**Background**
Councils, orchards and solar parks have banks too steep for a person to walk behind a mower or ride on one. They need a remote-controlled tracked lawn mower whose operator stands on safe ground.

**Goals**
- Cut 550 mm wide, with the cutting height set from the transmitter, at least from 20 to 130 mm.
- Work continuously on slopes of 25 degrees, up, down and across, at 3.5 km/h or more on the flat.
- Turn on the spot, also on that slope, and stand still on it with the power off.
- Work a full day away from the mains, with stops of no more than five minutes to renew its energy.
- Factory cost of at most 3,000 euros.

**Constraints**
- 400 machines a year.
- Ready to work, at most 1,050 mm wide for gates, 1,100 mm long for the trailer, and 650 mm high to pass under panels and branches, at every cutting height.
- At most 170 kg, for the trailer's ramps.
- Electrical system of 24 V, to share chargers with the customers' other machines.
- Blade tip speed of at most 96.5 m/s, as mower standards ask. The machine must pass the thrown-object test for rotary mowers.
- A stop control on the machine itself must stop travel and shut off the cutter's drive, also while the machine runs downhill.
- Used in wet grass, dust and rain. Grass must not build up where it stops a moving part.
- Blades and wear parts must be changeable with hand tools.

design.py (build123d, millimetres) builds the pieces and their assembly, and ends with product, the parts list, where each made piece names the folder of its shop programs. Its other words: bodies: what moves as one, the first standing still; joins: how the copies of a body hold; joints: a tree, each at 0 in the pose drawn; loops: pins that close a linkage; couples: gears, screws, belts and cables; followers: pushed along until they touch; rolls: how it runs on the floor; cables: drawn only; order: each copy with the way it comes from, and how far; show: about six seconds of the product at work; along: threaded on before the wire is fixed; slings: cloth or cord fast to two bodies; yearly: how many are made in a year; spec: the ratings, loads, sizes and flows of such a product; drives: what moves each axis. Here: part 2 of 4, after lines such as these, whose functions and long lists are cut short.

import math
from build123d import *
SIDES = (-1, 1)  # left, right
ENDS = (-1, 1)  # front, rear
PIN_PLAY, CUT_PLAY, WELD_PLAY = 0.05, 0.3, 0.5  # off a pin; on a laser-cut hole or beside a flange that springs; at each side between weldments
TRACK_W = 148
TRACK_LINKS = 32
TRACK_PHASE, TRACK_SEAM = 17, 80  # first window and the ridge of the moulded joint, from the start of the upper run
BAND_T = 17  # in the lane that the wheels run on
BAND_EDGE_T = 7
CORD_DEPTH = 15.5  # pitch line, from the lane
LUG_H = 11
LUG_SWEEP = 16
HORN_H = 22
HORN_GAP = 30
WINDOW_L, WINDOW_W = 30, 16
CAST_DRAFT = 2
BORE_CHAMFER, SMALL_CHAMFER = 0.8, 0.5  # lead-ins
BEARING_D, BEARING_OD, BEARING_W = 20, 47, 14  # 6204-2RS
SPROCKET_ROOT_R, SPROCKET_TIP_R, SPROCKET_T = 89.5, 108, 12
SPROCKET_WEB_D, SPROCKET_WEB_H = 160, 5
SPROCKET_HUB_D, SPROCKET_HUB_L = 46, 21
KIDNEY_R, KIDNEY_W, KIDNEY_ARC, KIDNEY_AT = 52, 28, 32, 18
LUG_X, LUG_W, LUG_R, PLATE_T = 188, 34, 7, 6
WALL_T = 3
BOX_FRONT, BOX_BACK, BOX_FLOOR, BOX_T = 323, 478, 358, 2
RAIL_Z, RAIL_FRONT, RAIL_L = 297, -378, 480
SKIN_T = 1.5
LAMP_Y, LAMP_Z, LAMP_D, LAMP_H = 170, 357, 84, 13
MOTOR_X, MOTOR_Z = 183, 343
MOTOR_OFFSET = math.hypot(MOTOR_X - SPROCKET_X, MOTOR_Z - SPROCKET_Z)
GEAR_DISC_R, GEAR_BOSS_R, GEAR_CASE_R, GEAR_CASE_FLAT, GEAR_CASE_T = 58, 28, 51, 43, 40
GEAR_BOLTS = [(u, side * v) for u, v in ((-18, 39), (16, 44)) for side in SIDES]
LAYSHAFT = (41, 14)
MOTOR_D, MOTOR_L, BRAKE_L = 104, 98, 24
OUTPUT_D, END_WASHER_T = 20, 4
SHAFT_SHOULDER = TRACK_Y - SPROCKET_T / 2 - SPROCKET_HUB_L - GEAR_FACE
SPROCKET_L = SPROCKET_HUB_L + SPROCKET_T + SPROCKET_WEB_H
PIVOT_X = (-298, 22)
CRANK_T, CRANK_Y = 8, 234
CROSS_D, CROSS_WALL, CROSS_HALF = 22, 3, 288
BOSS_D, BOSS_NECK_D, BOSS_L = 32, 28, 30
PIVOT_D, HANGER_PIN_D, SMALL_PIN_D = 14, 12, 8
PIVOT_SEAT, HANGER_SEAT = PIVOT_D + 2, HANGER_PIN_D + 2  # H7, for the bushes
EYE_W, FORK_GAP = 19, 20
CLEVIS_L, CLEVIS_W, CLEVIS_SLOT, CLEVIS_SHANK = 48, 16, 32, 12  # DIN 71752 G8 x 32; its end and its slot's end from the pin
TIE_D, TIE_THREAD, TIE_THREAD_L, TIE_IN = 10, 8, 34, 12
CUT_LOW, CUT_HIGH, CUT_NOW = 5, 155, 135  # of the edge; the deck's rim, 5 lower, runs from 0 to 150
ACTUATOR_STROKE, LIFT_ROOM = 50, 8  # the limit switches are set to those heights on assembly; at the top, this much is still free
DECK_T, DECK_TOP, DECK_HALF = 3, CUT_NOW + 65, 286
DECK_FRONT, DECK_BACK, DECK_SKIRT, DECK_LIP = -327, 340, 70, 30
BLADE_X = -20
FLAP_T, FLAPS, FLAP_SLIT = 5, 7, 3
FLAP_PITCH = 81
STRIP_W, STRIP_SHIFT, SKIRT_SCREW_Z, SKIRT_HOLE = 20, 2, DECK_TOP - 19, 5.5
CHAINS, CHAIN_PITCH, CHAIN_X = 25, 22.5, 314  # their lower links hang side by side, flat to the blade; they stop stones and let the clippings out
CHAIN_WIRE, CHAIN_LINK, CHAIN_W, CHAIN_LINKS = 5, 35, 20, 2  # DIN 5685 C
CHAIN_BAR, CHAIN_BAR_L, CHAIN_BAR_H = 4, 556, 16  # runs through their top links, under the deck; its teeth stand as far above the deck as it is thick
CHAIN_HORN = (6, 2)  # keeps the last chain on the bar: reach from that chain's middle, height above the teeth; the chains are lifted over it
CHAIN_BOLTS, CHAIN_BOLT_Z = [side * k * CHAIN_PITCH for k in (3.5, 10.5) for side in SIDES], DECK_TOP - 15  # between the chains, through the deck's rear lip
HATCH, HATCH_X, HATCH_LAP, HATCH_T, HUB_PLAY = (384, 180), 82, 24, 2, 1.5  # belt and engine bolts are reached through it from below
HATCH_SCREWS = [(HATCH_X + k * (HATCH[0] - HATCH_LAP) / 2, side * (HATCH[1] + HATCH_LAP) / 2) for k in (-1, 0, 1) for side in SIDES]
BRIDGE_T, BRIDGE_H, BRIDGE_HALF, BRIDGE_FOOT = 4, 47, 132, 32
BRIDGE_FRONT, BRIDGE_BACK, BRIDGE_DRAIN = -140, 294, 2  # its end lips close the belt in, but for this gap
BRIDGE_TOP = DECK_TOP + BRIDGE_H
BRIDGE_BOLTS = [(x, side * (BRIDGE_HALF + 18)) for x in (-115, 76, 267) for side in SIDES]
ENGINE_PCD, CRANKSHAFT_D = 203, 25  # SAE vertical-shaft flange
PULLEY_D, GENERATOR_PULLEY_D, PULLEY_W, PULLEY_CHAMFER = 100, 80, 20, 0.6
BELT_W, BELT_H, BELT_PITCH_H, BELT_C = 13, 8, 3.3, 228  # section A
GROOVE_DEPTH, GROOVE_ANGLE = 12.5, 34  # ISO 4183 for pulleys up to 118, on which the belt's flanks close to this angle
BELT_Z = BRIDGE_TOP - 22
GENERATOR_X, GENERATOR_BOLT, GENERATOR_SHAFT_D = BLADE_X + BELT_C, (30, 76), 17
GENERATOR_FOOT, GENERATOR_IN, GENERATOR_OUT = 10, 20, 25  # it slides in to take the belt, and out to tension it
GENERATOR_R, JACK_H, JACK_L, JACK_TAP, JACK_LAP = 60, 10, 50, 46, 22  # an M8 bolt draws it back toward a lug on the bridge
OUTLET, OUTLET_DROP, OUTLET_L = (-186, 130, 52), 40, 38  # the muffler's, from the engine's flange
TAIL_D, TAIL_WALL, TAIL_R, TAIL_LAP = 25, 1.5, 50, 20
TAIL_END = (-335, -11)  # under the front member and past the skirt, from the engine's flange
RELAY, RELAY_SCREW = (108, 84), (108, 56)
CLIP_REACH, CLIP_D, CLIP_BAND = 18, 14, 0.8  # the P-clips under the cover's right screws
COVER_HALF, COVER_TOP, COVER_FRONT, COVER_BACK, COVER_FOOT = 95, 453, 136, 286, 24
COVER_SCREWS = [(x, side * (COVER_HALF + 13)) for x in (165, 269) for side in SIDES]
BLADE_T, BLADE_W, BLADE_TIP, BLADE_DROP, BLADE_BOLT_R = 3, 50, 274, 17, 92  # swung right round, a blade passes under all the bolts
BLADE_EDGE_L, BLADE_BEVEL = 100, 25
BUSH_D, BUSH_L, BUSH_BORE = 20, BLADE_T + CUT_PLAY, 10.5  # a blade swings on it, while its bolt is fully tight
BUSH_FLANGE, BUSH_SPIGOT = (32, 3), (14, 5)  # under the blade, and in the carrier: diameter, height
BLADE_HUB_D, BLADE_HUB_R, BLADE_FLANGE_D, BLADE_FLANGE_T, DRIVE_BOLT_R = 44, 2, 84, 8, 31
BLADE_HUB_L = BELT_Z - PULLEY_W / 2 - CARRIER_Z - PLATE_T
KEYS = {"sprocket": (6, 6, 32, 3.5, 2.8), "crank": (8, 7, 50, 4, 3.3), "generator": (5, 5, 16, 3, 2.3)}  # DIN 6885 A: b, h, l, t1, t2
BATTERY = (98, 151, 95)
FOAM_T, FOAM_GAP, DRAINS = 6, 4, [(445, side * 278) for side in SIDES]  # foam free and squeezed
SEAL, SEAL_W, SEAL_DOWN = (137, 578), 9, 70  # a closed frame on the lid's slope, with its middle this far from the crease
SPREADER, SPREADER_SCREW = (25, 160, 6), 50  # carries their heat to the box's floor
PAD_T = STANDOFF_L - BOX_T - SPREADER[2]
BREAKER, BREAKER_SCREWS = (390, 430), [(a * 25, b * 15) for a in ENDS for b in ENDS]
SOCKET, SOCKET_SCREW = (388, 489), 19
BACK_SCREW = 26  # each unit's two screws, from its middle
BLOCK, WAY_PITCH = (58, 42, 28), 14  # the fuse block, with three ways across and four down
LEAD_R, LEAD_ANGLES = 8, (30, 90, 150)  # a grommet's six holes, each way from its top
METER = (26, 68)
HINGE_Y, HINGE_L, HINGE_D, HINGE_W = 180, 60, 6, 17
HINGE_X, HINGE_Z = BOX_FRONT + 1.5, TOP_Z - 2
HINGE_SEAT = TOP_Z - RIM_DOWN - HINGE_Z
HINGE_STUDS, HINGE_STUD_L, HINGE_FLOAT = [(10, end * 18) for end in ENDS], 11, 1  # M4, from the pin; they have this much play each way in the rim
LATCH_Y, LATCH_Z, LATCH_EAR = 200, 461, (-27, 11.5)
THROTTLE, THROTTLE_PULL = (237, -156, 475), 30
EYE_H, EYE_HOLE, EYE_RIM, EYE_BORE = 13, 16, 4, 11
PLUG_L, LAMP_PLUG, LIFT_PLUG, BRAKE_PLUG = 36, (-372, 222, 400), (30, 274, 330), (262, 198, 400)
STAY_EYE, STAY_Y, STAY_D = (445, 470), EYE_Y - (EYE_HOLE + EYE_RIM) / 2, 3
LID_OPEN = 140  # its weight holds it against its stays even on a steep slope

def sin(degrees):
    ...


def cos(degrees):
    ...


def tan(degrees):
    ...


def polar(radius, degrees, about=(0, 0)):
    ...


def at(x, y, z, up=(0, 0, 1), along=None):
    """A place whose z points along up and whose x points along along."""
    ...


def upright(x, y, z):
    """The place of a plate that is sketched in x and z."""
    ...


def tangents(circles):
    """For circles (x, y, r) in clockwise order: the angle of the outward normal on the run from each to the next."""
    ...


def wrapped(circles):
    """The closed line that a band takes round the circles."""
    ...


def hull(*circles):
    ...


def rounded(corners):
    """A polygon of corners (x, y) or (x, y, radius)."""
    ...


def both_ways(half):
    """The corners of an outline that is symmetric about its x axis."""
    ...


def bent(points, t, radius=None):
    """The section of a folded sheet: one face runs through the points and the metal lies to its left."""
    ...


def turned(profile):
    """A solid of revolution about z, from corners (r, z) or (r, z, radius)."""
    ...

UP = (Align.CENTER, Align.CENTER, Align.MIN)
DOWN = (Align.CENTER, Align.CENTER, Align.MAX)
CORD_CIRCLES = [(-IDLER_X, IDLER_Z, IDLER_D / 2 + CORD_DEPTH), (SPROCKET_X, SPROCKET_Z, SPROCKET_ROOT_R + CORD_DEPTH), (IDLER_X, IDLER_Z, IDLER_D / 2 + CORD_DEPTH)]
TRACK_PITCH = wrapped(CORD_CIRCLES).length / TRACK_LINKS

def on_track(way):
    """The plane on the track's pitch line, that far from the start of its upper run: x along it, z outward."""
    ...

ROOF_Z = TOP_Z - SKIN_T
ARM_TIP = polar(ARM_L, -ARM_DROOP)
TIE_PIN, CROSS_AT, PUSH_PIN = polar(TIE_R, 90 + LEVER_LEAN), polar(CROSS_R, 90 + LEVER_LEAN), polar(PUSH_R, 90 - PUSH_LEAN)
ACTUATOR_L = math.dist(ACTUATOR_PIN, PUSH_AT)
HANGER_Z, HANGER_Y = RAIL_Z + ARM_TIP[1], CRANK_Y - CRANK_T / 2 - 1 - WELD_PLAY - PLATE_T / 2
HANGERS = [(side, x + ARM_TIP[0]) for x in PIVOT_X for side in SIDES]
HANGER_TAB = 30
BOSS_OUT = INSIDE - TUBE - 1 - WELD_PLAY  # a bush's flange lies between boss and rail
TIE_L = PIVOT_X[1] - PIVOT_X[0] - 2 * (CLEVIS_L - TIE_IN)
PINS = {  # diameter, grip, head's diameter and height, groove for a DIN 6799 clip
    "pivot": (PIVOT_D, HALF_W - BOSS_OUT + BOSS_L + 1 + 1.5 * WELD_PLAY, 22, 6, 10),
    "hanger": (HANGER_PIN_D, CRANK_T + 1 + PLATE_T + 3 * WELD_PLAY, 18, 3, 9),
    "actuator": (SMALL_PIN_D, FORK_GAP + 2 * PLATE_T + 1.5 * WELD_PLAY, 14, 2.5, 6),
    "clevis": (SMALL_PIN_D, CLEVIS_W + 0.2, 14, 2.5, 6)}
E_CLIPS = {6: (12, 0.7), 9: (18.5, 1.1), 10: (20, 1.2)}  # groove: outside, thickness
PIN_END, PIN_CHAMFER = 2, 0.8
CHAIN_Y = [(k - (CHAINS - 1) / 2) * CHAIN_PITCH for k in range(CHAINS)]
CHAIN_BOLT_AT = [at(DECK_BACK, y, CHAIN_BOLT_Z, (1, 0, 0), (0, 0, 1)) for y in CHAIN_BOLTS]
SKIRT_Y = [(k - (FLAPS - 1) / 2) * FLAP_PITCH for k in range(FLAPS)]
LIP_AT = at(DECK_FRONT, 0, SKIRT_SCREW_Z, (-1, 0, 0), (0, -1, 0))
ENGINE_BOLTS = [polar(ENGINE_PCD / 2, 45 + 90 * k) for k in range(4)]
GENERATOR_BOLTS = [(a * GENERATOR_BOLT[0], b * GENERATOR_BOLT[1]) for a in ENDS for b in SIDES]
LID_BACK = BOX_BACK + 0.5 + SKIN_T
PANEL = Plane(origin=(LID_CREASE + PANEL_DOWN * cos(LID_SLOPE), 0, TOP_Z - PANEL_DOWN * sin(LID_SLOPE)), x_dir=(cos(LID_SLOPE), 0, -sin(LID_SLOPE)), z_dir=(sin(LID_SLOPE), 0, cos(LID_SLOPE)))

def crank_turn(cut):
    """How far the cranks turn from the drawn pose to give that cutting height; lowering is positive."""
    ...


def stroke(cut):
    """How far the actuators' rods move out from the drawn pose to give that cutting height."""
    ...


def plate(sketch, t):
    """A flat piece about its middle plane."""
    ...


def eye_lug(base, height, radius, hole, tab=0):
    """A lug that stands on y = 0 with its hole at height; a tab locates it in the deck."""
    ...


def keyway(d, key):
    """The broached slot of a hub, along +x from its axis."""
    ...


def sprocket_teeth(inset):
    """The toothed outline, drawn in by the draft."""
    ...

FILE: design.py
def sprocket_casting(stock=0):
    """Parted on z = 0, the back of the teeth; the hub points to -z."""
    lean, face = tan(CAST_DRAFT), SPROCKET_T + SPROCKET_WEB_H + stock
    hub, web = SPROCKET_HUB_D / 2, SPROCKET_WEB_D / 2
    with BuildSketch() as kidney:
        SlotArc(CenterArc((0, 0), KIDNEY_R, KIDNEY_AT - KIDNEY_ARC / 2, KIDNEY_ARC), KIDNEY_W)
    with BuildPart() as casting:
        extrude(sprocket_teeth(0), SPROCKET_T, taper=CAST_DRAFT)
        add(turned([(0, -SPROCKET_HUB_L - stock), (hub - lean * stock, -SPROCKET_HUB_L - stock), (hub + lean * SPROCKET_HUB_L, 0, 4), (hub + 8, 0), (hub + 8, SPROCKET_T - 1),
                    (web + 4, SPROCKET_T - 1), (web + 4, SPROCKET_T), (web, SPROCKET_T, 2.5), (web - lean * (SPROCKET_WEB_H + stock), face), (0, face)]))
        hole = extrude(Plane.XY.offset(face) * kidney.sketch, -face, taper=CAST_DRAFT, mode=Mode.PRIVATE)
        with PolarLocations(0, 3):
            add(hole, mode=Mode.SUBTRACT)
    return casting.part


def make_sprocket():
    with BuildPart() as sprocket:
        add(sprocket_casting())
        Hole(OUTPUT_D / 2)
        with Locations((0, 0, -SPROCKET_HUB_L)):
            Cone(OUTPUT_D / 2 + BORE_CHAMFER, OUTPUT_D / 2, BORE_CHAMFER, align=UP, mode=Mode.SUBTRACT)
        extrude(keyway(OUTPUT_D, "sprocket"), SPROCKET_L, both=True, mode=Mode.SUBTRACT)
    return sprocket.part


# ---------------------------------------------------------------- lift

def crank(top, top_r, cross_tube, seat):
    """A bell crank about its pivot: the lever stands up, the arm reaches back to the deck."""
    with BuildSketch() as sketch:
        add(hull((0, 0, 23), (*ARM_TIP, 15)))
        add(hull((0, 0, 23), (*top, top_r)))
        fillet(sketch.vertices().sort_by_distance((20, 20, 0))[0], 12)
        Circle((BOSS_NECK_D + CUT_PLAY) / 2, mode=Mode.SUBTRACT)
        with Locations(ARM_TIP):
            Circle(seat / 2, mode=Mode.SUBTRACT)
        with Locations(TIE_PIN):
            Circle((SMALL_PIN_D + CUT_PLAY) / 2, mode=Mode.SUBTRACT)
        if cross_tube:
            with Locations(top):
                Circle((CROSS_D + CUT_PLAY) / 2, mode=Mode.SUBTRACT)
        else:  # hollowed where it rises to the travel motor
            with Locations(Vector(MOTOR_X - PIVOT_X[1], MOTOR_Z - RAIL_Z).rotate(Axis.Z, crank_turn(CUT_HIGH))):
                Circle(MOTOR_D / 2 + LIFT_ROOM, mode=Mode.SUBTRACT)
    return plate(sketch.sketch, CRANK_T)


def make_front_crank(seat=HANGER_SEAT):
    return crank(CROSS_AT, 19, True, seat)


def make_rear_crank(seat=HANGER_SEAT):
    return crank(TIE_PIN, 13, False, seat)


def make_push_cheek():
    """Hangs from the cross tube; a pair holds the actuator's rod."""
    with BuildSketch() as sketch:
        add(hull((*CROSS_AT, 18), (*PUSH_PIN, 11), (-2, 44, 12)))
        with Locations(CROSS_AT):
            Circle((CROSS_D + CUT_PLAY) / 2, mode=Mode.SUBTRACT)
        with Locations(PUSH_PIN):
            Circle((SMALL_PIN_D + CUT_PLAY) / 2, mode=Mode.SUBTRACT)
    return plate(sketch.sketch, PLATE_T)


def make_cross_tube():
    with BuildPart() as tube:
        Cylinder(CROSS_D / 2, 2 * CROSS_HALF)
        Hole(CROSS_D / 2 - CROSS_WALL)
    return tube.part


BOSS_COLLAR = BOSS_OUT - CRANK_Y - CRANK_T / 2


def make_crank_boss():
    """Its outer end lies on z = 0; the crank seats against its collar."""
    r, neck, bore, edge = BOSS_D / 2, BOSS_NECK_D / 2, PIVOT_SEAT / 2, SMALL_CHAMFER
    return turned([(bore, -edge), (bore + edge, 0), (r - edge, 0), (r, -edge), (r, -BOSS_COLLAR), (neck, -BOSS_COLLAR), (neck, edge - BOSS_L), (neck - edge, -BOSS_L),
                   (bore + edge, -BOSS_L), (bore, edge - BOSS_L)])


def pin_length(kind):
    return PINS[kind][1] + E_CLIPS[PINS[kind][4]][1] + 0.05 + PIN_END


def pin(kind):
    """A headed pin with a groove for an E-clip; the head bears on z = 0."""
    d, grip, head, high, groove = PINS[kind]
    r, end = (d - PIN_PLAY) / 2, pin_length(kind)
    return turned([(0, high), (head / 2 - PIN_CHAMFER, high), (head / 2, high - PIN_CHAMFER), (head / 2, 0), (r, 0), (r, -grip), (groove / 2, -grip), (groove / 2, PIN_END - end),
                   (r, PIN_END - end), (r, PIN_CHAMFER - end), (r - PIN_CHAMFER, -end), (0, -end)])


def make_pivot_pin():
    return pin("pivot")


def make_hanger_pin():
    return pin("hanger")


def make_actuator_pin():
    return pin("actuator")


def make_clevis_pin():
    return pin("clevis")


def make_tie_rod():
    end, r = TIE_L / 2, TIE_THREAD / 2
    return turned(both_ways([(0, end), (r - PIN_CHAMFER, end), (r, end - PIN_CHAMFER), (r, end - TIE_THREAD_L), (TIE_D / 2, end - TIE_THREAD_L - 1)]))


# ---------------------------------------------------------------- deck

def make_deck():
    t, top, low = DECK_T, DECK_TOP, DECK_TOP - DECK_SKIRT
    relief = 2 * t + 2
    with BuildPart() as deck:
        extrude(Plane.XZ * bent([(DECK_BACK, top - DECK_LIP), (DECK_BACK, top), (DECK_FRONT, top), (DECK_FRONT, top - DECK_LIP)], t), DECK_HALF - relief, both=True)
        extrude(Plane.YZ.offset(DECK_FRONT + relief) * bent([(DECK_HALF, low), (DECK_HALF, top), (-DECK_HALF, top), (-DECK_HALF, low)], t), DECK_BACK - DECK_FRONT - 2 * relief, dir=(1, 0, 0))
        fillet(deck.edges().filter_by(Axis.Y).group_by(Axis.Z)[0], 12)
        with BuildSketch(Plane.XY.offset(top)):
            with Locations((HATCH_X, 0)):
                RectangleRounded(*HATCH, 15)
            with Locations(*HATCH_SCREWS):
                Circle(8.7 / 2)
            with Locations(*BRIDGE_BOLTS):
                Circle(4.5)
            with Locations(*[(x, side * HANGER_Y) for side, x in HANGERS]):
                Rectangle(HANGER_TAB + CUT_PLAY, PLATE_T + CUT_PLAY)
            with Locations(*[(CHAIN_X, y) for y in CHAIN_Y]):
                SlotOverall(CHAIN_W + 1, CHAIN_WIRE + 1)
            with Locations(*[(CHAIN_X, side * (CHAIN_Y[-1] + CHAIN_HORN[0] / 2)) for side in SIDES]):
                Rectangle(CHAIN_BAR + 1, CHAIN_HORN[0] + 1)
        extrude(amount=-t, mode=Mode.SUBTRACT)
        with Locations(*[LIP_AT * Pos(y, 0) for y in SKIRT_Y]):
            Hole(SKIRT_HOLE / 2, t)
        with Locations(*CHAIN_BOLT_AT):
            Hole(4.5, t)
    return deck.part


def make_belt_cover():
    """Shuts the deck's hatch from below, close round the blade's hub."""
    with BuildSketch() as sketch:
        with Locations((HATCH_X, 0)):
            RectangleRounded(*[size + 2 * HATCH_LAP for size in HATCH], 15)
        with Locations((BLADE_X, 0)):
            Circle(BLADE_HUB_D / 2 + HUB_PLAY, mode=Mode.SUBTRACT)
        with Locations(*HATCH_SCREWS):
            Circle(3.5, mode=Mode.SUBTRACT)
    return plate(sketch.sketch, HATCH_T)


def make_hanger():
    return eye_lug(70, HANGER_Z - DECK_TOP, 15, HANGER_PIN_D + CUT_PLAY, HANGER_TAB)


def make_chain_bar():
    """Its x runs across the deck and its y up, from the row of bolts; at each chain a tooth stands up through the deck's slot."""
    with BuildSketch() as sketch:
        Rectangle(CHAIN_BAR_L, CHAIN_BAR_H)
        with Locations(*[(y, 0) for y in CHAIN_Y]):
            Rectangle(CHAIN_WIRE, DECK_TOP + CHAIN_BAR - CHAIN_BOLT_Z, align=(Align.CENTER, Align.MIN))
        for start, rise in ((0, 0), (CHAIN_WIRE / 2 + CUT_PLAY, CHAIN_HORN[1])):  # the end teeth widen outward into a horn
            with Locations(*[(side * (CHAIN_Y[-1] + (start + CHAIN_HORN[0]) / 2), 0) for side in SIDES]):
                Rectangle(CHAIN_HORN[0] - start, DECK_TOP + CHAIN_BAR - CHAIN_BOLT_Z + rise, align=(Align.CENTER, Align.MIN))
        with Locations(*[(y, 0) for y in CHAIN_BOLTS]):
            Circle(4.5, mode=Mode.SUBTRACT)
    return plate(sketch.sketch, CHAIN_BAR)


def skirt_outline():
    """Corners of the sheet, with the slits between its flaps."""
    top, low, half = STRIP_W / 2 - STRIP_SHIFT, DECK_TOP - DECK_SKIRT - SKIRT_SCREW_Z, FLAPS * FLAP_PITCH / 2
    slit = [(-FLAP_SLIT / 2, low), (-FLAP_SLIT / 2, top - STRIP_W, 1), (FLAP_SLIT / 2, top - STRIP_W, 1), (FLAP_SLIT / 2, low)]
    return [(-half, top, 3), (-half, low, 3), *[(y + FLAP_PITCH / 2 + x, *rest) for y in SKIRT_Y[:-1] for x, *rest in slit], (half, low, 3), (half, top, 3)]


def make_skirt():
    """Its x runs across the deck and its y up, from the row of screws."""
    with BuildSketch() as sketch:
        add(rounded(skirt_outline()))
        with Locations(*[(y, 0) for y in SKIRT_Y]):
            Circle(SKIRT_HOLE / 2, mode=Mode.SUBTRACT)
    return plate(sketch.sketch, FLAP_T)


def make_skirt_strip():
    """One backs the skirt; a second, turned over, clamps it."""
    with BuildSketch() as sketch:
        with Locations((0, STRIP_SHIFT)):
            RectangleRounded(FLAPS * FLAP_PITCH - 4, STRIP_W, 3)
        with Locations(*[(y, 0) for y in SKIRT_Y]):
            Circle(SKIRT_HOLE / 2, mode=Mode.SUBTRACT)
    return plate(sketch.sketch, WALL_T)


def make_engine_bridge():
    half, foot, relief, low = BRIDGE_HALF - BRIDGE_T, BRIDGE_HALF + BRIDGE_FOOT, 2 * BRIDGE_T + 1, DECK_TOP + BRIDGE_DRAIN
    section = [(-foot, DECK_TOP), (-half, DECK_TOP), (-half, BRIDGE_TOP - BRIDGE_T), (half, BRIDGE_TOP - BRIDGE_T), (half, DECK_TOP), (foot, DECK_TOP)]
    with BuildPart() as bridge:
        extrude(Plane.YZ.offset(BRIDGE_FRONT + relief) * bent(section, BRIDGE_T), BRIDGE_BACK - BRIDGE_FRONT - 2 * relief, dir=(1, 0, 0))
        extrude(Plane.XZ * bent([(BRIDGE_BACK, low), (BRIDGE_BACK, BRIDGE_TOP), (BRIDGE_FRONT, BRIDGE_TOP), (BRIDGE_FRONT, low)], BRIDGE_T), BRIDGE_HALF - relief, both=True)
        with BuildSketch(Plane.XY.offset(BRIDGE_TOP)):
            with Locations((BLADE_X, 0)):
                Circle(40 + CUT_PLAY)  # takes the engine's spigot
                with Locations(*ENGINE_BOLTS):
                    Circle(4.5)
            with Locations((GENERATOR_X, 0)):  # the generator lifts out with its pulley
                Circle(GENERATOR_PULLEY_D / 2 + 6)
                with Locations(*GENERATOR_BOLTS):
                    Circle(10.6 / 2)  # takes a weld nut's pilot
            with Locations(*BRIDGE_BOLTS):
                Circle(4.5)
            with Locations(*COVER_SCREWS):
                Circle(8.7 / 2)
            with Locations(RELAY_SCREW):
                Circle(3.2)
        extrude(amount=-BRIDGE_H, mode=Mode.SUBTRACT)
    return bridge.part


def make_jack_lug():
    """Lapped on the bridge's rear lip; y = 0 is the bridge's top."""
    with BuildSketch() as sketch:
        add(rounded([(-15, -JACK_LAP), (15, -JACK_LAP), (15, JACK_H + 12, 10), (-15, JACK_H + 12, 10)]))
        with Locations((0, JACK_H)):
            Circle(4.5, mode=Mode.SUBTRACT)
    return plate(sketch.sketch, PLATE_T)


def tail_path():
    """Start, corner and end of the tail pipe, from the engine's flange."""
    outlet, way = Vector(OUTLET), Vector(-cos(OUTLET_DROP), 0, -sin(OUTLET_DROP))
    return outlet + way * (OUTLET_L - TAIL_LAP), outlet + way * ((OUTLET[2] - TAIL_END[1]) / sin(OUTLET_DROP)), Vector(TAIL_END[0], OUTLET[1], TAIL_END[1])


def make_tail_pipe():
    start, corner, end = tail_path()
    with BuildPart() as pipe:
        with BuildLine():
            FilletPolyline(start, corner, end, radius=TAIL_R)
        with BuildSketch(Plane(origin=start, z_dir=corner - start)):
            Circle(TAIL_D / 2)
            Circle(TAIL_D / 2 - TAIL_WALL, mode=Mode.SUBTRACT)
        sweep()
    return pipe.part


def make_generator_cover():
    """The roof folds down last and lies over the edges of the sides."""
    t, low, high, notch = SKIN_T, BRIDGE_TOP + 2 * SKIN_T, COVER_TOP - 3 * SKIN_T, COVER_FRONT + 12
    with BuildPart() as cover:
        extrude(Plane.XY.offset(low) * bent([(COVER_BACK, COVER_HALF), (COVER_FRONT, COVER_HALF), (COVER_FRONT, -COVER_HALF), (COVER_BACK, -COVER_HALF)], t), high - low, dir=(0, 0, 1))
        extrude(Plane.XZ * bent([(COVER_BACK, COVER_TOP), (COVER_FRONT, COVER_TOP), (COVER_FRONT, high - 5)], t), COVER_HALF - 3 * t, both=True)
        with Locations((notch, 0, COVER_TOP)):
            Box(COVER_BACK - notch, 2 * COVER_HALF, t, align=(Align.MIN, Align.CENTER, Align.MAX))
        with Locations(*[(notch, side * (COVER_HALF - t / 2), high) for side in SIDES]):
            Box(COVER_BACK - notch, t, 2 * t - WELD_PLAY, align=(Align.MIN, Align.CENTER, Align.MIN))
        for side in SIDES:
            foot = [(side * (COVER_HALF - t), low + 5), (side * (COVER_HALF - t), BRIDGE_TOP), (side * (COVER_HALF + COVER_FOOT), BRIDGE_TOP)]
            extrude(Plane.YZ.offset(COVER_BACK) * bent(foot[::side], t), COVER_BACK - notch, dir=(-1, 0, 0))
        with BuildSketch(Plane.XZ):
            with Locations(((COVER_FRONT + COVER_BACK) / 2, (BRIDGE_TOP + COVER_TOP) / 2)):
                with GridLocations(16, 84, 8, 2):
                    SlotOverall(64, 6, rotation=90)
        extrude(amount=COVER_HALF, both=True, mode=Mode.SUBTRACT)
        with Locations(*[(x, y, BRIDGE_TOP + SKIN_T) for x, y in COVER_SCREWS]):
            Hole(3.3, SKIN_T)
    return cover.part


def pulley(pitch_d, bore, key):
    r, half, edge = pitch_d / 2 + BELT_PITCH_H, PULLEY_W / 2, PULLEY_CHAMFER
    with BuildPart() as part:
        add(turned(both_ways([(bore / 2, half - edge), (bore / 2 + edge, half), (r - edge, half), (r, half - edge), (r, BELT_W / 2),
                              (r - GROOVE_DEPTH, BELT_W / 2 - GROOVE_DEPTH * tan(GROOVE_ANGLE / 2))])))
        extrude(keyway(bore, key), half, both=True, mode=Mode.SUBTRACT)
    return part.part


def make_engine_pulley():
    return pulley(PULLEY_D, CRANKSHAFT_D, "crank")


def make_generator_pulley():
    return pulley(GENERATOR_PULLEY_D, GENERATOR_SHAFT_D, "generator")


def make_blade_hub():
    bore, r, flange, edge = CRANKSHAFT_D / 2, BLADE_HUB_D / 2, BLADE_FLANGE_D / 2, SMALL_CHAMFER
    with BuildPart() as hub:
        add(turned([(bore, edge), (bore + edge, 0), (flange - edge, 0), (flange, edge), (flange, BLADE_FLANGE_T), (r, BLADE_FLANGE_T, BLADE_HUB_R), (r, BLADE_HUB_L - edge),
                    (r - edge, BLADE_HUB_L), (bore + edge, BLADE_HUB_L), (bore, BLADE_HUB_L - edge)]))
        extrude(keyway(CRANKSHAFT_D, "crank"), BLADE_HUB_L, mode=Mode.SUBTRACT)
        with GridLocations(0, 2 * DRIVE_BOLT_R, 1, 2):
            Hole(4)
    return hub.part


def make_blade_carrier():
    with BuildSketch() as sketch:
        add(hull((-BLADE_BOLT_R, 0, 26), (0, 0, 48)))
        add(hull((BLADE_BOLT_R, 0, 26), (0, 0, 48)))
        Circle(5.25, mode=Mode.SUBTRACT)
        with GridLocations(2 * BLADE_BOLT_R, 0, 2, 1):
            Circle((BUSH_SPIGOT[0] + CUT_PLAY) / 2, mode=Mode.SUBTRACT)
        with GridLocations(0, 2 * DRIVE_BOLT_R, 1, 2):
            Circle(4.25, mode=Mode.SUBTRACT)
    return plate(sketch.sketch, PLATE_T)


def make_blade_bush():
    """Its shoulder is clamped to the carrier's underside, on z = 0; its spigot takes the blade's pull."""
    (flange, thick), (spigot, high), bore, edge = BUSH_FLANGE, BUSH_SPIGOT, BUSH_BORE / 2, SMALL_CHAMFER
    return turned([(bore, high), (spigot / 2 - edge, high), (spigot / 2, high - edge), (spigot / 2, 0), (BUSH_D / 2, 0), (BUSH_D / 2, -BUSH_L), (flange / 2, -BUSH_L),
                   (flange / 2, -BUSH_L - thick), (bore + edge, -BUSH_L - thick), (bore, edge - BUSH_L - thick)])


def make_blade(ground=True):
    """About the crankshaft, with its edge on z = 0; it turns toward -y."""
    root, knee = BLADE_BOLT_R - 24, BLADE_BOLT_R + 38
    back = BLADE_T / tan(BLADE_BEVEL)
    with BuildPart() as blade:
        extrude(Plane.XZ * bent([(root, BLADE_DROP), (knee, BLADE_DROP), (knee + BLADE_DROP / tan(30), 0), (BLADE_TIP, 0)], BLADE_T, 8), BLADE_W / 2, both=True)
        fillet(blade.edges().filter_by(Axis.Z).group_by(Axis.X)[0], 10)
        with Locations((BLADE_BOLT_R, 0, 0)):
            Hole((BUSH_D + CUT_PLAY) / 2)
        if ground:
            with BuildSketch(Plane.YZ.offset(BLADE_TIP)):
                Polygon((-BLADE_W / 2, 0), (back - BLADE_W / 2, BLADE_T), (-BLADE_W / 2, BLADE_T), align=None)
            extrude(amount=-BLADE_EDGE_L, mode=Mode.SUBTRACT)
    return blade.part


# ---------------------------------------------------------------- bought: track and travel drive

def make_track():
    outer, lane, half = BAND_T - CORD_DEPTH, -CORD_DEPTH, TRACK_W / 2
    spine = [(-LUG_SWEEP / 2, 10), (-LUG_SWEEP / 2, 27), (LUG_SWEEP / 2, 52), (LUG_SWEEP / 2, half - 1)]
    lugs = []
    for side in SIDES:
        with BuildPart() as lug:
            for z, wide, short in ((outer - 3, 9, 0), (outer + LUG_H, 4, 3)):
                line = [(x, side * min(max(y, spine[0][1] + short), spine[-1][1] - short)) for x, y in spine]
                with BuildSketch(Plane.XY.offset(z)):
                    Polygon(*[(x - wide, y) for x, y in line], *[(x + wide, y) for x, y in line[::-1]], align=None)
            loft(ruled=True)
        lugs += [on_track(TRACK_PHASE + (k - side / 4) * TRACK_PITCH + LUG_SWEEP / 2).location * lug.part for k in range(TRACK_LINKS)]
    with BuildPart() as horn:
        for z, long, wide in ((lane + 4, 34, 20), (lane - HORN_H, 16, 10)):
            with BuildSketch(Plane.XY.offset(z)):
                Rectangle(long, wide)
        loft(ruled=True)
    horns = [on_track(TRACK_PHASE + (k + 0.5) * TRACK_PITCH).location * Pos(0, side * (HORN_GAP / 2 + 10)) * horn.part for k in range(TRACK_LINKS) for side in SIDES]
    start = on_track(0)
    with BuildPart() as track:
        with BuildSketch(Plane(origin=start.origin, x_dir=start.z_dir, z_dir=start.x_dir)):
            Polygon(*both_ways([(outer, -half), (outer - BAND_EDGE_T, -half), (lane, -HORN_GAP / 2 - 21)]), align=None)
        sweep(path=Plane.XZ * wrapped(CORD_CIRCLES))
        add(lugs + horns)
        with Locations(on_track(TRACK_SEAM).offset(outer)):
            Box(4, TRACK_W - 4, 8)
        with Locations(*[on_track(TRACK_PHASE + k * TRACK_PITCH).offset((outer + lane) / 2) for k in range(TRACK_LINKS)]):
            Box(WINDOW_L, WINDOW_W, BAND_T + 6, mode=Mode.SUBTRACT)
    return track.part


def shaft_keyway(d, key, z):
    """Sinks a closed keyway into +x of a shaft about z."""
    wide, _, long, deep, _ = KEYS[key]
    with BuildSketch(Plane(origin=(d / 2 - deep, 0, z), x_dir=(0, 0, 1), z_dir=(1, 0, 0))) as slot:
        SlotOverall(long, wide)
    extrude(slot.sketch, deep + 1, mode=Mode.SUBTRACT)


# The gearmotor's pieces lie about the output shaft, with the mounting face on z = 0 and the motor toward +x.
GEARS = {"output": (36.2, -35, -21), "lay pinion": (6.6, -35, -20), "lay wheel": (26, -20, -10), "pinion": (4.8, -20, -10)}  # tip radius, from z, to z
GEAR_BEARINGS = (2, SHAFT_SHOULDER - 26)


def make_gear_case():
    with BuildPart() as case:
        with BuildSketch():
            add(hull((0, 0, GEAR_CASE_R), (MOTOR_OFFSET, 0, GEAR_DISC_R)))
            with Locations((-GEAR_CASE_FLAT, 0)):  # the deck rises to 8 below it
                Rectangle(GEAR_CASE_R, 2 * GEAR_CASE_R, align=(Align.MAX, Align.CENTER), mode=Mode.SUBTRACT)
        extrude(amount=-GEAR_CASE_T)
        with Locations((MOTOR_OFFSET, 0)):
            Cylinder(GEAR_DISC_R, PLATE_T + WALL_T + 7, align=UP)
        fillet(case.edges().group_by(Axis.Z)[-1], 2.5)
        Cylinder(GEAR_BOSS_R, SHAFT_SHOULDER - 4, align=UP)
        with BuildSketch(Plane.XY.offset(-36)):  # the greased room for the gears
            Circle(GEARS["output"][0] + 1)
            with Locations(LAYSHAFT):
                Circle(GEARS["lay wheel"][0] + 1)
            with Locations((MOTOR_OFFSET, 0)):
                Circle(14)
        extrude(amount=28, mode=Mode.SUBTRACT)
        with Locations((0, 0, -10)):
            Cylinder(17, SHAFT_SHOULDER + 10, align=UP, mode=Mode.SUBTRACT)
        with Locations((0, 0, GEAR_BEARINGS[0])):
            Cylinder(BEARING_OD / 2, SHAFT_SHOULDER, align=UP, mode=Mode.SUBTRACT)
        with Locations((*LAYSHAFT, -21)):
            Cylinder(5.03, 36, mode=Mode.SUBTRACT)
        with Locations((MOTOR_OFFSET, 0, -GEAR_CASE_T)):
            Cylinder(6.03, 10, mode=Mode.SUBTRACT)
        with Locations(*GEAR_BOLTS):
            Hole(4, 20)
        with Locations((MOTOR_OFFSET, 0, PLATE_T + WALL_T + 7)):  # sunk screws of the cover
            with PolarLocations(GEAR_DISC_R - 13, 3, -90, 270):
                Hole(3, 2)
    return case.part


def make_gear_bearing():  # 6005
    return turned([(12.52, 0), (BEARING_OD / 2, 0), (BEARING_OD / 2, 12), (12.52, 12)])


def make_gear_seal():  # 25 x 47 x 7
    return turned([(12.2, 1.5), (13, 0), (14, 0), (14, 4), (21, 4), (21, 0), (BEARING_OD / 2, 0), (BEARING_OD / 2, 7), (13.2, 7)])


def make_output_shaft():
    r, low, high = GEARS["output"]
    end = SHAFT_SHOULDER + SPROCKET_L - 1
    with BuildPart() as shaft:
        add(turned([(0, low), (r, low), (r, high), (12.5, high), (12.5, SHAFT_SHOULDER), (OUTPUT_D / 2 - 0.01, SHAFT_SHOULDER), (OUTPUT_D / 2 - 0.01, end - 1), (OUTPUT_D / 2 - 1, end),
                    (4, end), (4, end - 24), (0, end - 24)]))
        shaft_keyway(OUTPUT_D, "sprocket", SHAFT_SHOULDER + SPROCKET_L / 2 - 1)
    return shaft.part


def make_layshaft():
    (pinion, low, middle), (wheel_r, _, high) = GEARS["lay pinion"], GEARS["lay wheel"]
    return turned([(0, -38.9), (5, -38.9), (5, low), (pinion, low), (pinion, middle), (wheel_r, middle), (wheel_r, high), (5, high), (5, -3.1), (0, -3.1)])


def make_motor_can():
    r, top = MOTOR_D / 2, -GEAR_CASE_T
    low = top - MOTOR_L
    return turned([(6.03, low), (r + 1, low, 3), (r + 1, low + 9), (r, low + 9), (r, top), (37, top), (37, low + 9), (6.03, low + 9)])


def make_armature():
    r, low, high = GEARS["pinion"]
    top = -GEAR_CASE_T
    tail = top - MOTOR_L
    return turned([(0, high), (r, high), (r, low - 2), (6, low - 2), (6, top - 0.1), (10, top - 0.1), (10, top - 6), (36, top - 6), (36, tail + 28), (15, tail + 28), (15, tail + 9.1), (6, tail + 9.1),
                   (6, tail - BRAKE_L + 5), (0, tail - BRAKE_L + 5)])


def make_motor_brake():
    top = -GEAR_CASE_T - MOTOR_L
    return turned([(6.03, top), (42, top), (42, top - BRAKE_L, 4), (0, top - BRAKE_L), (0, top - BRAKE_L + 4), (6.03, top - BRAKE_L + 4)])


# ---------------------------------------------------------------- bought: lift actuator, about its rear pin, pushing toward +x

def make_actuator_housing():
    with BuildPart() as housing:
        with BuildSketch(Plane.XZ):
            Circle(10)
            Rectangle(18, 20, align=(Align.MIN, Align.CENTER))
            Circle(SMALL_PIN_D / 2 + 0.05, mode=Mode.SUBTRACT)
        extrude(amount=EYE_W / 2, both=True)
        with BuildSketch(Plane.YZ.offset(19)):  # gear case
            add(rounded([(-19, -16, 6), (19, -16, 6), (19, 62, 16), (-19, 62, 16)]))
        extrude(amount=25)
        with BuildSketch(Plane.YZ.offset(18)):
            Rectangle(EYE_W, 20)
        extrude(amount=1)
        with BuildSketch(Plane.YZ.offset(44)):  # ribbed tube
            RectangleRounded(34, 30, 6)
            with GridLocations(34, 11, 2, 2):
                Circle(1.6, mode=Mode.SUBTRACT)
        extrude(amount=76)
        with BuildSketch(Plane.YZ.offset(120)):  # end cap with the wiper
            RectangleRounded(36, 31, 7)
        extrude(amount=8)
        with Locations(at(128, 0, 0, (1, 0, 0))):
            Hole(10.05, 128 - 46)
        add(make_actuator_motor(), mode=Mode.SUBTRACT)  # room for its pinion
    return housing.part


def make_actuator_motor():
    with BuildPart() as motor:
        with Locations(at(44, 0, 41, (1, 0, 0))):
            add(turned([(0, -20), (9, -20), (9, -8), (6, -8), (6, 0), (18.5, 0), (18.5, 76, 3), (7, 76), (7, 80, 1.5), (0, 80)]))
    return motor.part


def make_actuator_rod():
    tail = 46 + (ACTUATOR_STROKE - stroke(CUT_HIGH) - stroke(CUT_LOW)) / 2  # the lift works in the middle of the stroke
    with BuildPart() as rod:
        with BuildSketch(Plane.YZ.offset(tail)):
            Circle(10)
        extrude(amount=ACTUATOR_L + 10 - tail)
        chamfer(rod.edges().sort_by(Axis.X)[-1], 2)
        with Locations(*[(ACTUATOR_L + 5, side * (EYE_W / 2 + 2), 0) for side in SIDES]):
            Box(70, 4, 20, mode=Mode.SUBTRACT)
        with Locations(upright(ACTUATOR_L, 0, 0)):
            Hole(SMALL_PIN_D / 2 + 0.05)
    return rod.part


def make_clevis():
    """About its pin, with the shank toward +x."""
    with BuildPart() as clevis:
        with BuildSketch(Plane.XZ):
            add(rounded(both_ways([(-10, -CLEVIS_W / 2, 6), (CLEVIS_L - CLEVIS_SHANK, -CLEVIS_W / 2)])))
            Circle(SMALL_PIN_D / 2, mode=Mode.SUBTRACT)
        extrude(amount=CLEVIS_W / 2, both=True)
        Box(2 * CLEVIS_SLOT, CRANK_T + 0.4, CLEVIS_W, mode=Mode.SUBTRACT)
        with Locations(at(CLEVIS_L, 0, 0, (1, 0, 0))):
            Cylinder(7, CLEVIS_SHANK, align=DOWN)
            Hole(TIE_THREAD / 2, CLEVIS_L - CLEVIS_SLOT + 1)
    return clevis.part


# ---------------------------------------------------------------- bought: engine, about its crankshaft, on its flange

def make_engine_block():
    with BuildPart() as block:
        Cylinder(40, 3, align=DOWN)
        with BuildSketch():
            Circle(96)
            with Locations(*ENGINE_BOLTS):
                Circle(13)
        extrude(amount=22)
        Cylinder(86, 140, align=UP)
        with Locations((-140, 0, 82)):  # barrel, fins, head and valve cover
            Box(130, 76, 84)
            with GridLocations(12, 0, 8, 1):
                Box(3, 108, 108)
        with BuildSketch(Plane.YZ.offset(-205)):
            with Locations((0, 82)):
                RectangleRounded(84, 78, 16)
        extrude(amount=-20)
        with Locations((52, 100, 40)):  # starter
            Cylinder(29, 76, align=UP)
        with Locations((44, -84, 30)):  # oil filler
            Cylinder(13, 86, align=UP)
        with Locations((0, 0, 130)):
            Hole(17.55, 140)
        with Locations(*[at(x, y, 0, (0, 0, -1)) for x, y in ENGINE_BOLTS]):
            Hole(4, 20)
    return block.part

def make_engine_shroud():
    with BuildPart() as shroud:
        for z, r, nose, nose_r in ((140, 118, -140, 70), (182, 118, -132, 66), (208, 110, -100, 56), (222, 98, -62, 48)):
            with BuildSketch(Plane.XY.offset(z)):
                add(hull((nose, 0, nose_r), (0, 0, r)))
        loft(ruled=True)
        add(turned([(0, 222), (94, 222), (86, 245, 8), (0, 247)]))  # recoil starter
        with Locations((0, 0, 247)):
            with PolarLocations(58, 24):
                Box(40, 6, 22, mode=Mode.SUBTRACT)
        with Locations(at(78, 52, 232, (cos(35), sin(35), 0), (-sin(35), cos(35), 0))):  # rope guide and grip
            Cylinder(7, 100)
            with Locations(at(0, 0, 54, (1, 0, 0))):
                Cylinder(10, 76)
    return shroud.part


def make_engine_tank():
    with BuildPart() as tank:
        with BuildSketch(Plane.XY.offset(118)):
            add(rounded(both_ways([(30, -140, 10), (147, -140, 40)])))
            Circle(118, mode=Mode.SUBTRACT)
        extrude(amount=90)
        chamfer(tank.edges().group_by(Axis.Z)[-1], 4)
        with Locations((98, -108, 208)):  # filler cap
            Cylinder(22, 10, align=UP)
    return tank.part


def make_air_cleaner():
    with BuildPart() as cleaner:
        with BuildSketch(Plane.XZ.offset(112)):
            with Locations((-130, 88)):
                RectangleRounded(130, 100, 16)
        extrude(amount=60)
        fillet(cleaner.edges().group_by(Axis.Y)[0], 10)
        with Locations((-130, -172, 88)):
            with GridLocations(14, 0, 7, 1):
                Box(5, 6, 64, mode=Mode.SUBTRACT)
        with Locations(at(-140, -54, 82, (0, -1, 0))):  # carburettor
            Cylinder(20, 58, align=UP)
    return cleaner.part


def make_muffler():
    with BuildPart() as muffler:
        with BuildSketch(Plane.XZ.offset(-92)):
            with Locations((-138, 84)):
                RectangleRounded(124, 96, 20)
        extrude(amount=-76)
        fillet(muffler.edges().group_by(Axis.Y)[-1], 12)
        with Locations((-138, 130, 132)):
            with GridLocations(14, 0, 6, 1):
                Box(6, 44, 6, mode=Mode.SUBTRACT)
        with Locations(at(-150, 54, 82, (0, 1, 0))):
            Cylinder(14, 38, align=UP)
        with Locations(at(*OUTLET, (-cos(OUTLET_DROP), 0, -sin(OUTLET_DROP)), (0, 1, 0))):
            Cylinder(TAIL_D / 2 - TAIL_WALL - CUT_PLAY / 2, OUTLET_L, align=UP)
            Cylinder(9.5, OUTLET_L, align=UP, mode=Mode.SUBTRACT)
    return muffler.part


PULLEY_TOP = BELT_Z + PULLEY_W / 2 - BRIDGE_TOP
CRANK_KEY_Z, CRANK_END = PULLEY_TOP - 28, -82


def make_crankshaft():
    r = CRANKSHAFT_D / 2 - 0.01
    with BuildPart() as shaft:
        add(turned([(0, 129.9), (17.5, 129.9), (17.5, PULLEY_TOP), (r, PULLEY_TOP), (r, CRANK_END + 1), (r - 1, CRANK_END), (5, CRANK_END), (5, CRANK_END + 34), (0, CRANK_END + 34)]))
        shaft_keyway(CRANKSHAFT_D, "crank", CRANK_KEY_Z)
    return shaft.part


LEAD_CLAMP = (68, 8, 130)


def make_generator():
    with BuildPart() as body:
        with BuildSketch():
            with Locations(((GENERATOR_IN - GENERATOR_OUT) / 2, 0)):
                RectangleRounded(2 * GENERATOR_BOLT[0] + GENERATOR_IN + GENERATOR_OUT + 22, 2 * GENERATOR_BOLT[1] + 24, 6)
                with Locations(*GENERATOR_BOLTS):
                    SlotCenterToCenter(GENERATOR_IN + GENERATOR_OUT, 9, mode=Mode.SUBTRACT)
        extrude(amount=GENERATOR_FOOT)
        add(turned([(0, 0), (GENERATOR_R, 0), (GENERATOR_R, 128), (56, 128), (56, 160, 10), (0, 160)]))  # the regulator lies under the cap
        with Locations(at(GENERATOR_R, 0, JACK_H, (1, 0, 0))):
            Hole(4, JACK_TAP)
        with Locations((0, 0, 72)):
            with PolarLocations(GENERATOR_R, 20):
                Box(8, 7, 84, mode=Mode.SUBTRACT)
        with Locations((20, -16, 160), (20, 16, 160)):  # terminals
            Cylinder(3, 12, align=UP)
        with BuildSketch(Plane.XY.offset(LEAD_CLAMP[2])):  # clamp for its leads
            with Locations((LEAD_CLAMP[0] - 5, 0)):
                RectangleRounded(26, 32, 5)
            with Locations(*[(LEAD_CLAMP[0], side * LEAD_CLAMP[1]) for side in SIDES]):
                Circle(3.5, mode=Mode.SUBTRACT)
        extrude(amount=8)
        with Locations((0, 0, 110)):
            Hole(11.05, 120)
        with Locations((0, 0, 62)):  # the stator's bore
            Cylinder(34.5, 76.2, mode=Mode.SUBTRACT)
    return body.part


def make_generator_rotor():
    r, end = GENERATOR_SHAFT_D / 2 - 0.01, PULLEY_TOP - PULLEY_W + 1
    with BuildPart() as rotor:
        add(turned([(0, 109.9), (11, 109.9), (11, 100), (34, 100), (34, 24), (11, 24), (11, PULLEY_TOP), (r, PULLEY_TOP), (r, end + 0.6), (r - 0.6, end), (3, end), (3, end + 18), (0, end + 18)]))
        shaft_keyway(GENERATOR_SHAFT_D, "generator", PULLEY_TOP - 9.5)
    return rotor.part


def make_relay():
    with BuildPart() as relay:
        Box(28, 36, 28, align=UP)
        fillet(relay.edges().filter_by(Axis.Y), 2)
        with BuildSketch():
            add(hull((0, 0, 8), (0, RELAY_SCREW[1] - RELAY[1], 8)))
            with Locations((0, RELAY_SCREW[1] - RELAY[1])):
                Circle(2.7, mode=Mode.SUBTRACT)
        extrude(amount=1.5)
    return relay.part


def make_p_clip():
    """About its screw, with the loop toward +y."""
    r = CLIP_D / 2
    with BuildPart() as clip:
        with BuildSketch(Plane.YZ):
            with Locations((CLIP_REACH, r + CLIP_BAND)):
                Circle(r + CLIP_BAND)
            Polygon((-7, 0), (CLIP_REACH, 0), (CLIP_REACH, 2 * CLIP_BAND), (-7, 2 * CLIP_BAND), align=None)
            with Locations((CLIP_REACH, r + CLIP_BAND)):
                Circle(r, mode=Mode.SUBTRACT)
        extrude(amount=7.5, both=True)
        Hole(3.2)
    return clip.part


def make_belt():
    circles = [(0, 0, PULLEY_D / 2), (BELT_C, 0, GENERATOR_PULLEY_D / 2)]
    normal = tangents(circles)[0]
    with BuildPart() as belt:
        with BuildSketch(Plane(origin=polar(PULLEY_D / 2, normal), x_dir=polar(1, normal), z_dir=polar(1, normal - 90))):
            Polygon(*both_ways([(BELT_PITCH_H - BELT_H, BELT_H * tan(GROOVE_ANGLE / 2) - BELT_W / 2), (BELT_PITCH_H, -BELT_W / 2)]), align=None)
        sweep(path=wrapped(circles))
    return belt.part


def make_chain():
    wire, pitch, r = CHAIN_WIRE, CHAIN_LINK, (CHAIN_W - CHAIN_WIRE) / 2
    with BuildPart() as link:
        with BuildSketch():
            with Locations((r, 0)):
                Circle(wire / 2)
        side = (pitch + wire) / 2 - r
        with BuildLine(Plane.XZ):
            Line((r, 0), (r, side))
            ThreePointArc((r, side), (0, side + r), (-r, side))
            Line((-r, side), (-r, -side))
            ThreePointArc((-r, -side), (0, -side - r), (r, -side))
            Line((r, -side), (r, 0))
        sweep()
    return Part([Location((0, 0, -pitch / 2 - k * (pitch - 0.02)), (0, 0, 90 * k)) * link.part.solid() for k in range(CHAIN_LINKS)])


# ---------------------------------------------------------------- bought: electrics; panel units seat on z = 0 and face +z

def make_headlamp():
    r = LAMP_D / 2
    with BuildPart() as lamp:
        add(turned([(3, -14), (5, -14), (5, 0), (r, 0), (r, LAMP_H, 3), (r - 6, LAMP_H), (r - 7, LAMP_H - 1), (0, LAMP_H - 1), (0, 2), (3, 2)]))
        with Locations((0, 0, LAMP_H - 1)):
            Hole(9, 4)
            with PolarLocations(23, 5):
                Hole(9, 4)
    return lamp.part


def make_lamp_lens():
    return turned([(0, 0), (9, 0), (9, 5, 1), (5, 6.5, 10), (0, 7)])


def make_battery():
    with BuildPart() as battery:
        Box(*BATTERY, align=UP)
        fillet(battery.edges().filter_by(Axis.Z), 4)
        with Locations((-30, -55, BATTERY[2]), (-30, 55, BATTERY[2])):
            Cylinder(6, 6, align=UP)
    return battery.part


def make_foam(long, wide):
    """At its free thickness, stuck under z = 0."""
    with BuildPart() as foam:
        Box(long, wide, FOAM_T, align=DOWN)
    return foam.part


def make_lid_seal():
    with BuildPart() as seal:
        add(make_foam(*SEAL))
        add(make_foam(*[size - 2 * SEAL_W for size in SEAL]), mode=Mode.SUBTRACT)
    return seal.part


def make_lead_plug():
    """Mated, about its lead."""
    return turned(both_ways([(3.05, PLUG_L / 2), (5.5, PLUG_L / 2), (7, 12), (7, 3), (8, 3)]))


def make_lid_stay():
    """Hangs slack between the lid's eye and the wall's, with a loop round the rim of each; it is taut when the lid is open."""
    rim, loop, bend = EYE_HOLE / 2 + EYE_RIM / 2, 4.2, 7
    loops = [PANEL.location * at(0, 0, -SKIN_T - EYE_H - rim, (1, 0, 0)), at(STAY_EYE[0], 0, STAY_EYE[1], (1, 0, 0))]
    top, end = loops[0].position - PANEL.z_dir * loop, loops[1].position - Vector(0, 0, loop)
    pivot = Vector(HINGE_X, 0, HINGE_Z)
    taut = (pivot + (top - pivot).rotate(Axis.Y, -LID_OPEN) - end).length
    low = (top.Z + end.Z + end.X - top.X - (4 - math.pi) * bend - taut) / 2
    with BuildPart() as stay:
        with BuildLine():
            FilletPolyline(top, (top.X, 0, low), (end.X, 0, low), end, radius=bend)
        with BuildSketch(Plane(origin=top)):
            Circle(STAY_D / 2 - 0.1)
        sweep()
        with Locations(*loops):
            Torus(loop, STAY_D / 2)
    return stay.part


def make_thermal_pad():
    with BuildPart() as pad:
        Box(*SPREADER[:2], PAD_T, align=UP)
    return pad.part


TOGGLE_Z, TOGGLE_THROW = 19, 50


def make_breaker():
    with BuildPart() as breaker:
        Box(36, 80, 44, align=DOWN)
        Box(60, 42, 7, align=DOWN)  # panel clips
        Box(36, 45, 22, align=UP)
        with Locations((0, 0, 22)):
            Box(0.8, 45, 2, mode=Mode.SUBTRACT)  # between the poles
        with Locations(*[at(x, -5, TOGGLE_Z, (1, 0, 0)) for x in (-9, 9)]):
            Cylinder(7.1, 11.2, mode=Mode.SUBTRACT)
        with Locations(*BREAKER_SCREWS):
            Hole(2, 7)
        with Locations(*[at(x, end * 40, -26, (0, end, 0)) for x in (-9, 9) for end in ENDS]):
            Hole(4, 8)
    return breaker.part


def make_breaker_toggle():
    """About its pivot, pointing straight out."""
    with BuildPart() as toggle:
        with Locations(*[at(x, 0, 0, (1, 0, 0)) for x in (-9, 9)]):
            Cylinder(7, 11)
        with GridLocations(18, 0, 2, 1):
            Box(11, 4, 12, align=UP)
        with Locations((0, 0, 11)):
            Box(33, 5, 4, align=UP)
    return toggle.part


def make_charge_socket():
    with BuildPart() as socket:
        with BuildSketch():
            add(hull((-SOCKET_SCREW, 0, 6), (0, 0, 14)))
            add(hull((SOCKET_SCREW, 0, 6), (0, 0, 14)))
        extrude(amount=3)
        with BuildSketch():  # rain flap
            RectangleRounded(26, 26, 6)
        extrude(amount=15)
        fillet(socket.edges().group_by(Axis.Z)[-1], 2)
        with Locations((0, 14, 11)):
            Box(14, 4, 6)
        Cylinder(11, 24, align=DOWN)
        with GridLocations(2 * SOCKET_SCREW, 0, 2, 1):
            Hole(2.25)
    return socket.part


def back_unit(body):
    """Adds the base that a unit stands on, with two tapped inserts."""
    with BuildSketch() as base:
        RectangleRounded(2 * BACK_SCREW + 12, body, 4)
        with GridLocations(2 * BACK_SCREW, 0, 2, 1):
            Circle(2, mode=Mode.SUBTRACT)
    extrude(base.sketch, 7)


def make_contactor():
    with BuildPart() as contactor:
        back_unit(38)
        Cylinder(19, 44, align=UP)
        with Locations((-9, 0, 44), (9, 0, 44)):
            Cylinder(4, 10, align=UP)
    return contactor.part


def make_terminal_block():
    with BuildPart() as block:
        back_unit(36)
        with Locations((0, 0, 7)):
            Box(*BLOCK[:2], BLOCK[2] - 7, align=UP)
        with Locations((0, 0, BLOCK[2])):
            with GridLocations(WAY_PITCH, WAY_PITCH, 4, 3):
                Hole(4, 5)
    return block.part


def make_receiver():
    with BuildPart() as receiver:
        back_unit(28)
        Box(42, 28, 15, align=UP)
        Cylinder(3, 10, align=DOWN)  # the aerial's socket passes through the wall
    return receiver.part


def make_aerial():
    with BuildPart() as aerial:
        Cylinder(6, 22, align=UP)
        with Locations(at(0, 0, 16, (1, 0, 0))):
            add(turned([(0, 0), (5, 0), (3.5, 50, 3), (0, 50)]))
        with Locations(at(0, 0, 0, (0, 0, -1))):
            Hole(3, 9)
    return aerial.part


def make_stop_button():
    with BuildPart() as body:
        add(turned([(0, -42), (10, -42), (10, -13), (11, -13), (11, 0), (14.75, 0), (14.75, 11, 1.2), (9.2, 11), (9.2, 5), (0, 5)]))
    return body.part


def make_stop_head():
    return turned([(0, 10), (9, 10), (9, 20), (20, 20, 1.5), (20, 39, 9), (0, 39)])


def ring_nut(d, outside, high):
    with BuildPart() as nut:
        with BuildSketch():
            RegularPolygon(outside / 2, 6, major_radius=False)
            Circle(d / 2, mode=Mode.SUBTRACT)
        extrude(amount=high)
    return nut.part


def make_stop_nut():
    return ring_nut(22, 27, 6)


def make_push_button():
    return turned([(0, -26), (7, -26), (7, -15), (8, -15), (8, 0), (9, 0), (9, 1), (7.5, 2), (6.2, 2), (6.2, 1), (6, 1), (6, 2.3, 0.5), (0, 2.3)])


def make_button_nut():
    return ring_nut(16, 18, 3)


def make_meter():
    with BuildPart() as meter:
        Box(METER[0] + 4, METER[1] + 4, 2, align=UP)
        Box(METER[0] - 0.4, METER[1] - 0.4, 20, align=DOWN)
        with Locations((0, 0, 2)):
            Box(METER[0] - 6, METER[1] - 8, 1, mode=Mode.SUBTRACT)
        for side in SIDES:  # snap barbs
            with BuildSketch(Plane.YZ):
                Polygon((side * (METER[1] / 2 - 1), -SKIN_T), (side * (METER[1] / 2 + 0.6), -SKIN_T), (side * (METER[1] / 2 - 1), -12), align=None)
            extrude(amount=4, both=True)
    return meter.part


def make_grommet(leads):
    """Its membrane closes round each lead."""
    with BuildPart() as grommet:
        add(turned([(0, 0), (12, 0), (12, 2.2), (18.5, 2.2, 0.9), (18.5, 0), (15, 0), (15, -BOX_T), (16.5, -BOX_T), (14.5, -BOX_T - 4), (12, -BOX_T - 4), (12, -BOX_T), (0, -BOX_T)]))
        for d, angle in zip(leads, LEAD_ANGLES):
            with Locations(*[polar(LEAD_R, side * angle) for side in SIDES]):
                Hole(d / 2)
    return grommet.part


def make_eye_grommet():
    seat, half = EYE_HOLE / 2, WALL_T / 2
    return turned(both_ways([(EYE_BORE / 2, half + 2), (seat + 0.2, half + 2), (seat + 1, half + 0.5), (seat + 1, half), (seat, half)]))


SLEEVE_L = THROTTLE_PULL + 14


def make_throttle_sleeve():
    return turned([(0, -SLEEVE_L), (3.9, -SLEEVE_L), (3.9, -14), (5, -14), (5, 0), (9, 0), (9, 4), (3.05, 4), (3.05, 4 - SLEEVE_L), (0, 4 - SLEEVE_L)])


def make_throttle_handle():
    with BuildPart() as handle:
        add(turned([(0, 4 - SLEEVE_L), (3, 4 - SLEEVE_L), (3, 4), (9, 4), (11, 32), (0, 32)]))
        with Locations(upright(0, 0, 35)):
            add(turned(both_ways([(0, 27), (5, 27), (5, 30), (10, 30, 2)])))
    return handle.part


def hinge_leaf(leaf, knuckles, gaps):
    """About the pin, which runs along y; leaf: its section."""
    step = HINGE_L / 5
    with BuildPart() as part:
        extrude(Plane.XZ * rounded(leaf), HINGE_L / 2, both=True)
        with Locations(*[upright(0, k * step, 0) for k in gaps]):
            Cylinder(HINGE_D / 2 + 0.3, step + 0.2, mode=Mode.SUBTRACT)
        with Locations(*[upright(0, k * step, 0) for k in knuckles]):
            Cylinder(HINGE_D / 2, step - 0.2)
        with Locations(upright(0, 0, 0)):
            Hole(1.5 if 0 in knuckles else 1.6)
    return part.part


def make_hinge_base():
    with BuildPart() as base:
        add(hinge_leaf([(0, HINGE_SEAT), (HINGE_W, HINGE_SEAT), (HINGE_W, HINGE_SEAT + SKIN_T), (0, HINGE_SEAT + SKIN_T)], (-2, 0, 2), (-1, 1)))
        with Locations(*[(x, y, HINGE_SEAT) for x, y in HINGE_STUDS]):
            add(shank(4, HINGE_STUD_L))
    return base.part


def make_hinge_pin():
    return turned([(0, 0), (1.2, 0), (1.5, 0.5), (1.5, HINGE_L - 0.5), (1.2, HINGE_L), (0, HINGE_L)])


def make_hinge_leaf():
    z = ROOF_Z - HINGE_Z
    return hinge_leaf([(2, z - SKIN_T), (HINGE_W, z - SKIN_T), (HINGE_W, z), (2, z)], (-1, 1), (-2, 0, 2))


# The toggle latch lies on z = 0 with its lever's pivot above the origin and its bail toward +x.
LATCH_PIVOT, BAIL_PIVOT, BAIL_REACH, BAIL_WIRE = (0, 7), (-6, 5), 20.75, 2.5


def make_latch_base():
    with BuildPart() as base:
        with BuildSketch(Plane.XZ):
            Polygon((-33, 0), (4, 0), (4, 7), (-4, 7), (-4, 1), (-33, 1), align=None)
            with Locations(LATCH_PIVOT):
                Circle(4)
        extrude(amount=5.35, both=True)
        with BuildSketch():
            with Locations((LATCH_EAR[0], 0)):
                SlotCenterToCenter(2 * LATCH_EAR[1], 12, rotation=90)
                with GridLocations(0, 2 * LATCH_EAR[1], 1, 2):
                    Circle(2.25, mode=Mode.SUBTRACT)
        extrude(amount=1)
        with Locations((0, 0, 1)):
            Box(12, 8.7, 12, align=UP, mode=Mode.SUBTRACT)
        with Locations(upright(LATCH_PIVOT[0], 0, LATCH_PIVOT[1])):
            Cylinder(1.5, 14)
    return base.part


def make_latch_lever():
    with BuildPart() as lever:
        extrude(Plane.XZ * hull((-38, 11.5, 1), (*LATCH_PIVOT, 5.5), (*BAIL_PIVOT, 2.5)), 6.5, both=True)
        with Locations((0, 0, 11.5)):
            Box(100, 11, 20, align=DOWN, mode=Mode.SUBTRACT)
        with Locations((0, 0, 11)):
            Box(20, 11, 4, align=(Align.MIN, Align.CENTER, Align.MIN), mode=Mode.SUBTRACT)
        for (x, z), r in ((LATCH_PIVOT, 1.55), (BAIL_PIVOT, BAIL_WIRE / 2 + 0.05)):
            with Locations(upright(x, 0, z)):
                Hole(r)
    return lever.part


def make_latch_bail():
    x, z = BAIL_PIVOT
    with BuildPart() as bail:
        with BuildLine():
            FilletPolyline(*[(u, v, z) for u, v in both_ways([(x, -5.5), (x, -9), (BAIL_REACH, -9)])], radius=2)
        with BuildSketch(Plane(origin=(x, -5.5, z), z_dir=(0, 1, 0))):
            Circle(BAIL_WIRE / 2)
        sweep()
    return bail.part


def make_latch_catch():
    """Stands on the lid's lip; the bail pulls on its hook."""
    lip, hook = LID_BACK - BOX_BACK, BAIL_REACH - BAIL_WIRE / 2
    with BuildPart() as catch:
        extrude(Plane.XZ * rounded([(hook - 1, lip, 1), (hook + 17, lip), (hook + 17, lip + 1), (hook, lip + 1), (hook, 6.5), (hook + 2, 6.5), (hook + 2, 7.5), (hook - 1, 7.5, 1)]), 5, both=True)
    return catch.part


# The transmitter lies on z = 0 with its aerial toward -x.
RADIO_L, RADIO_H, GIMBAL_Y, SCREEN = 156, 47, 46, (53, 32, 66)


def make_transmitter():
    with BuildPart() as case:
        with BuildSketch():
            add(rounded(both_ways([(-RADIO_L / 2, -80, 12), (30, -88, 30), (RADIO_L / 2, -62, 14)])))
        extrude(amount=RADIO_H)
        chamfer(case.edges().group_by(Axis.Z)[-1], 5)
        chamfer(case.edges().group_by(Axis.Z)[0], 8)
        with Locations(*[(0, side * GIMBAL_Y, RADIO_H) for side in SIDES]):
            Hole(27, 12)
        with Locations((SCREEN[0], 0, RADIO_H)):
            Box(*SCREEN[1:], 2, mode=Mode.SUBTRACT)
        with BuildSketch(Plane.YZ.offset(-RADIO_L / 2)):  # folded aerial
            with Locations((0, 31)):
                RectangleRounded(60, 20, 8)
                RectangleRounded(44, 9, 4, mode=Mode.SUBTRACT)
        extrude(amount=-9)
    return case.part


def make_gimbal():
    return turned([(0, 0), (27, 0), (27, 3), (12, 3), (7, 10), (2, 10), (2, 22), (4.5, 22), (4.5, 36, 1.5), (0, 36)])


def make_radio_knob():
    return turned([(0, 0), (6, 0), (5, 11, 1.5), (0, 11)])


def make_radio_screen():
    with BuildPart() as screen:
        Box(*SCREEN[1:], 1, align=UP)
    return screen.part
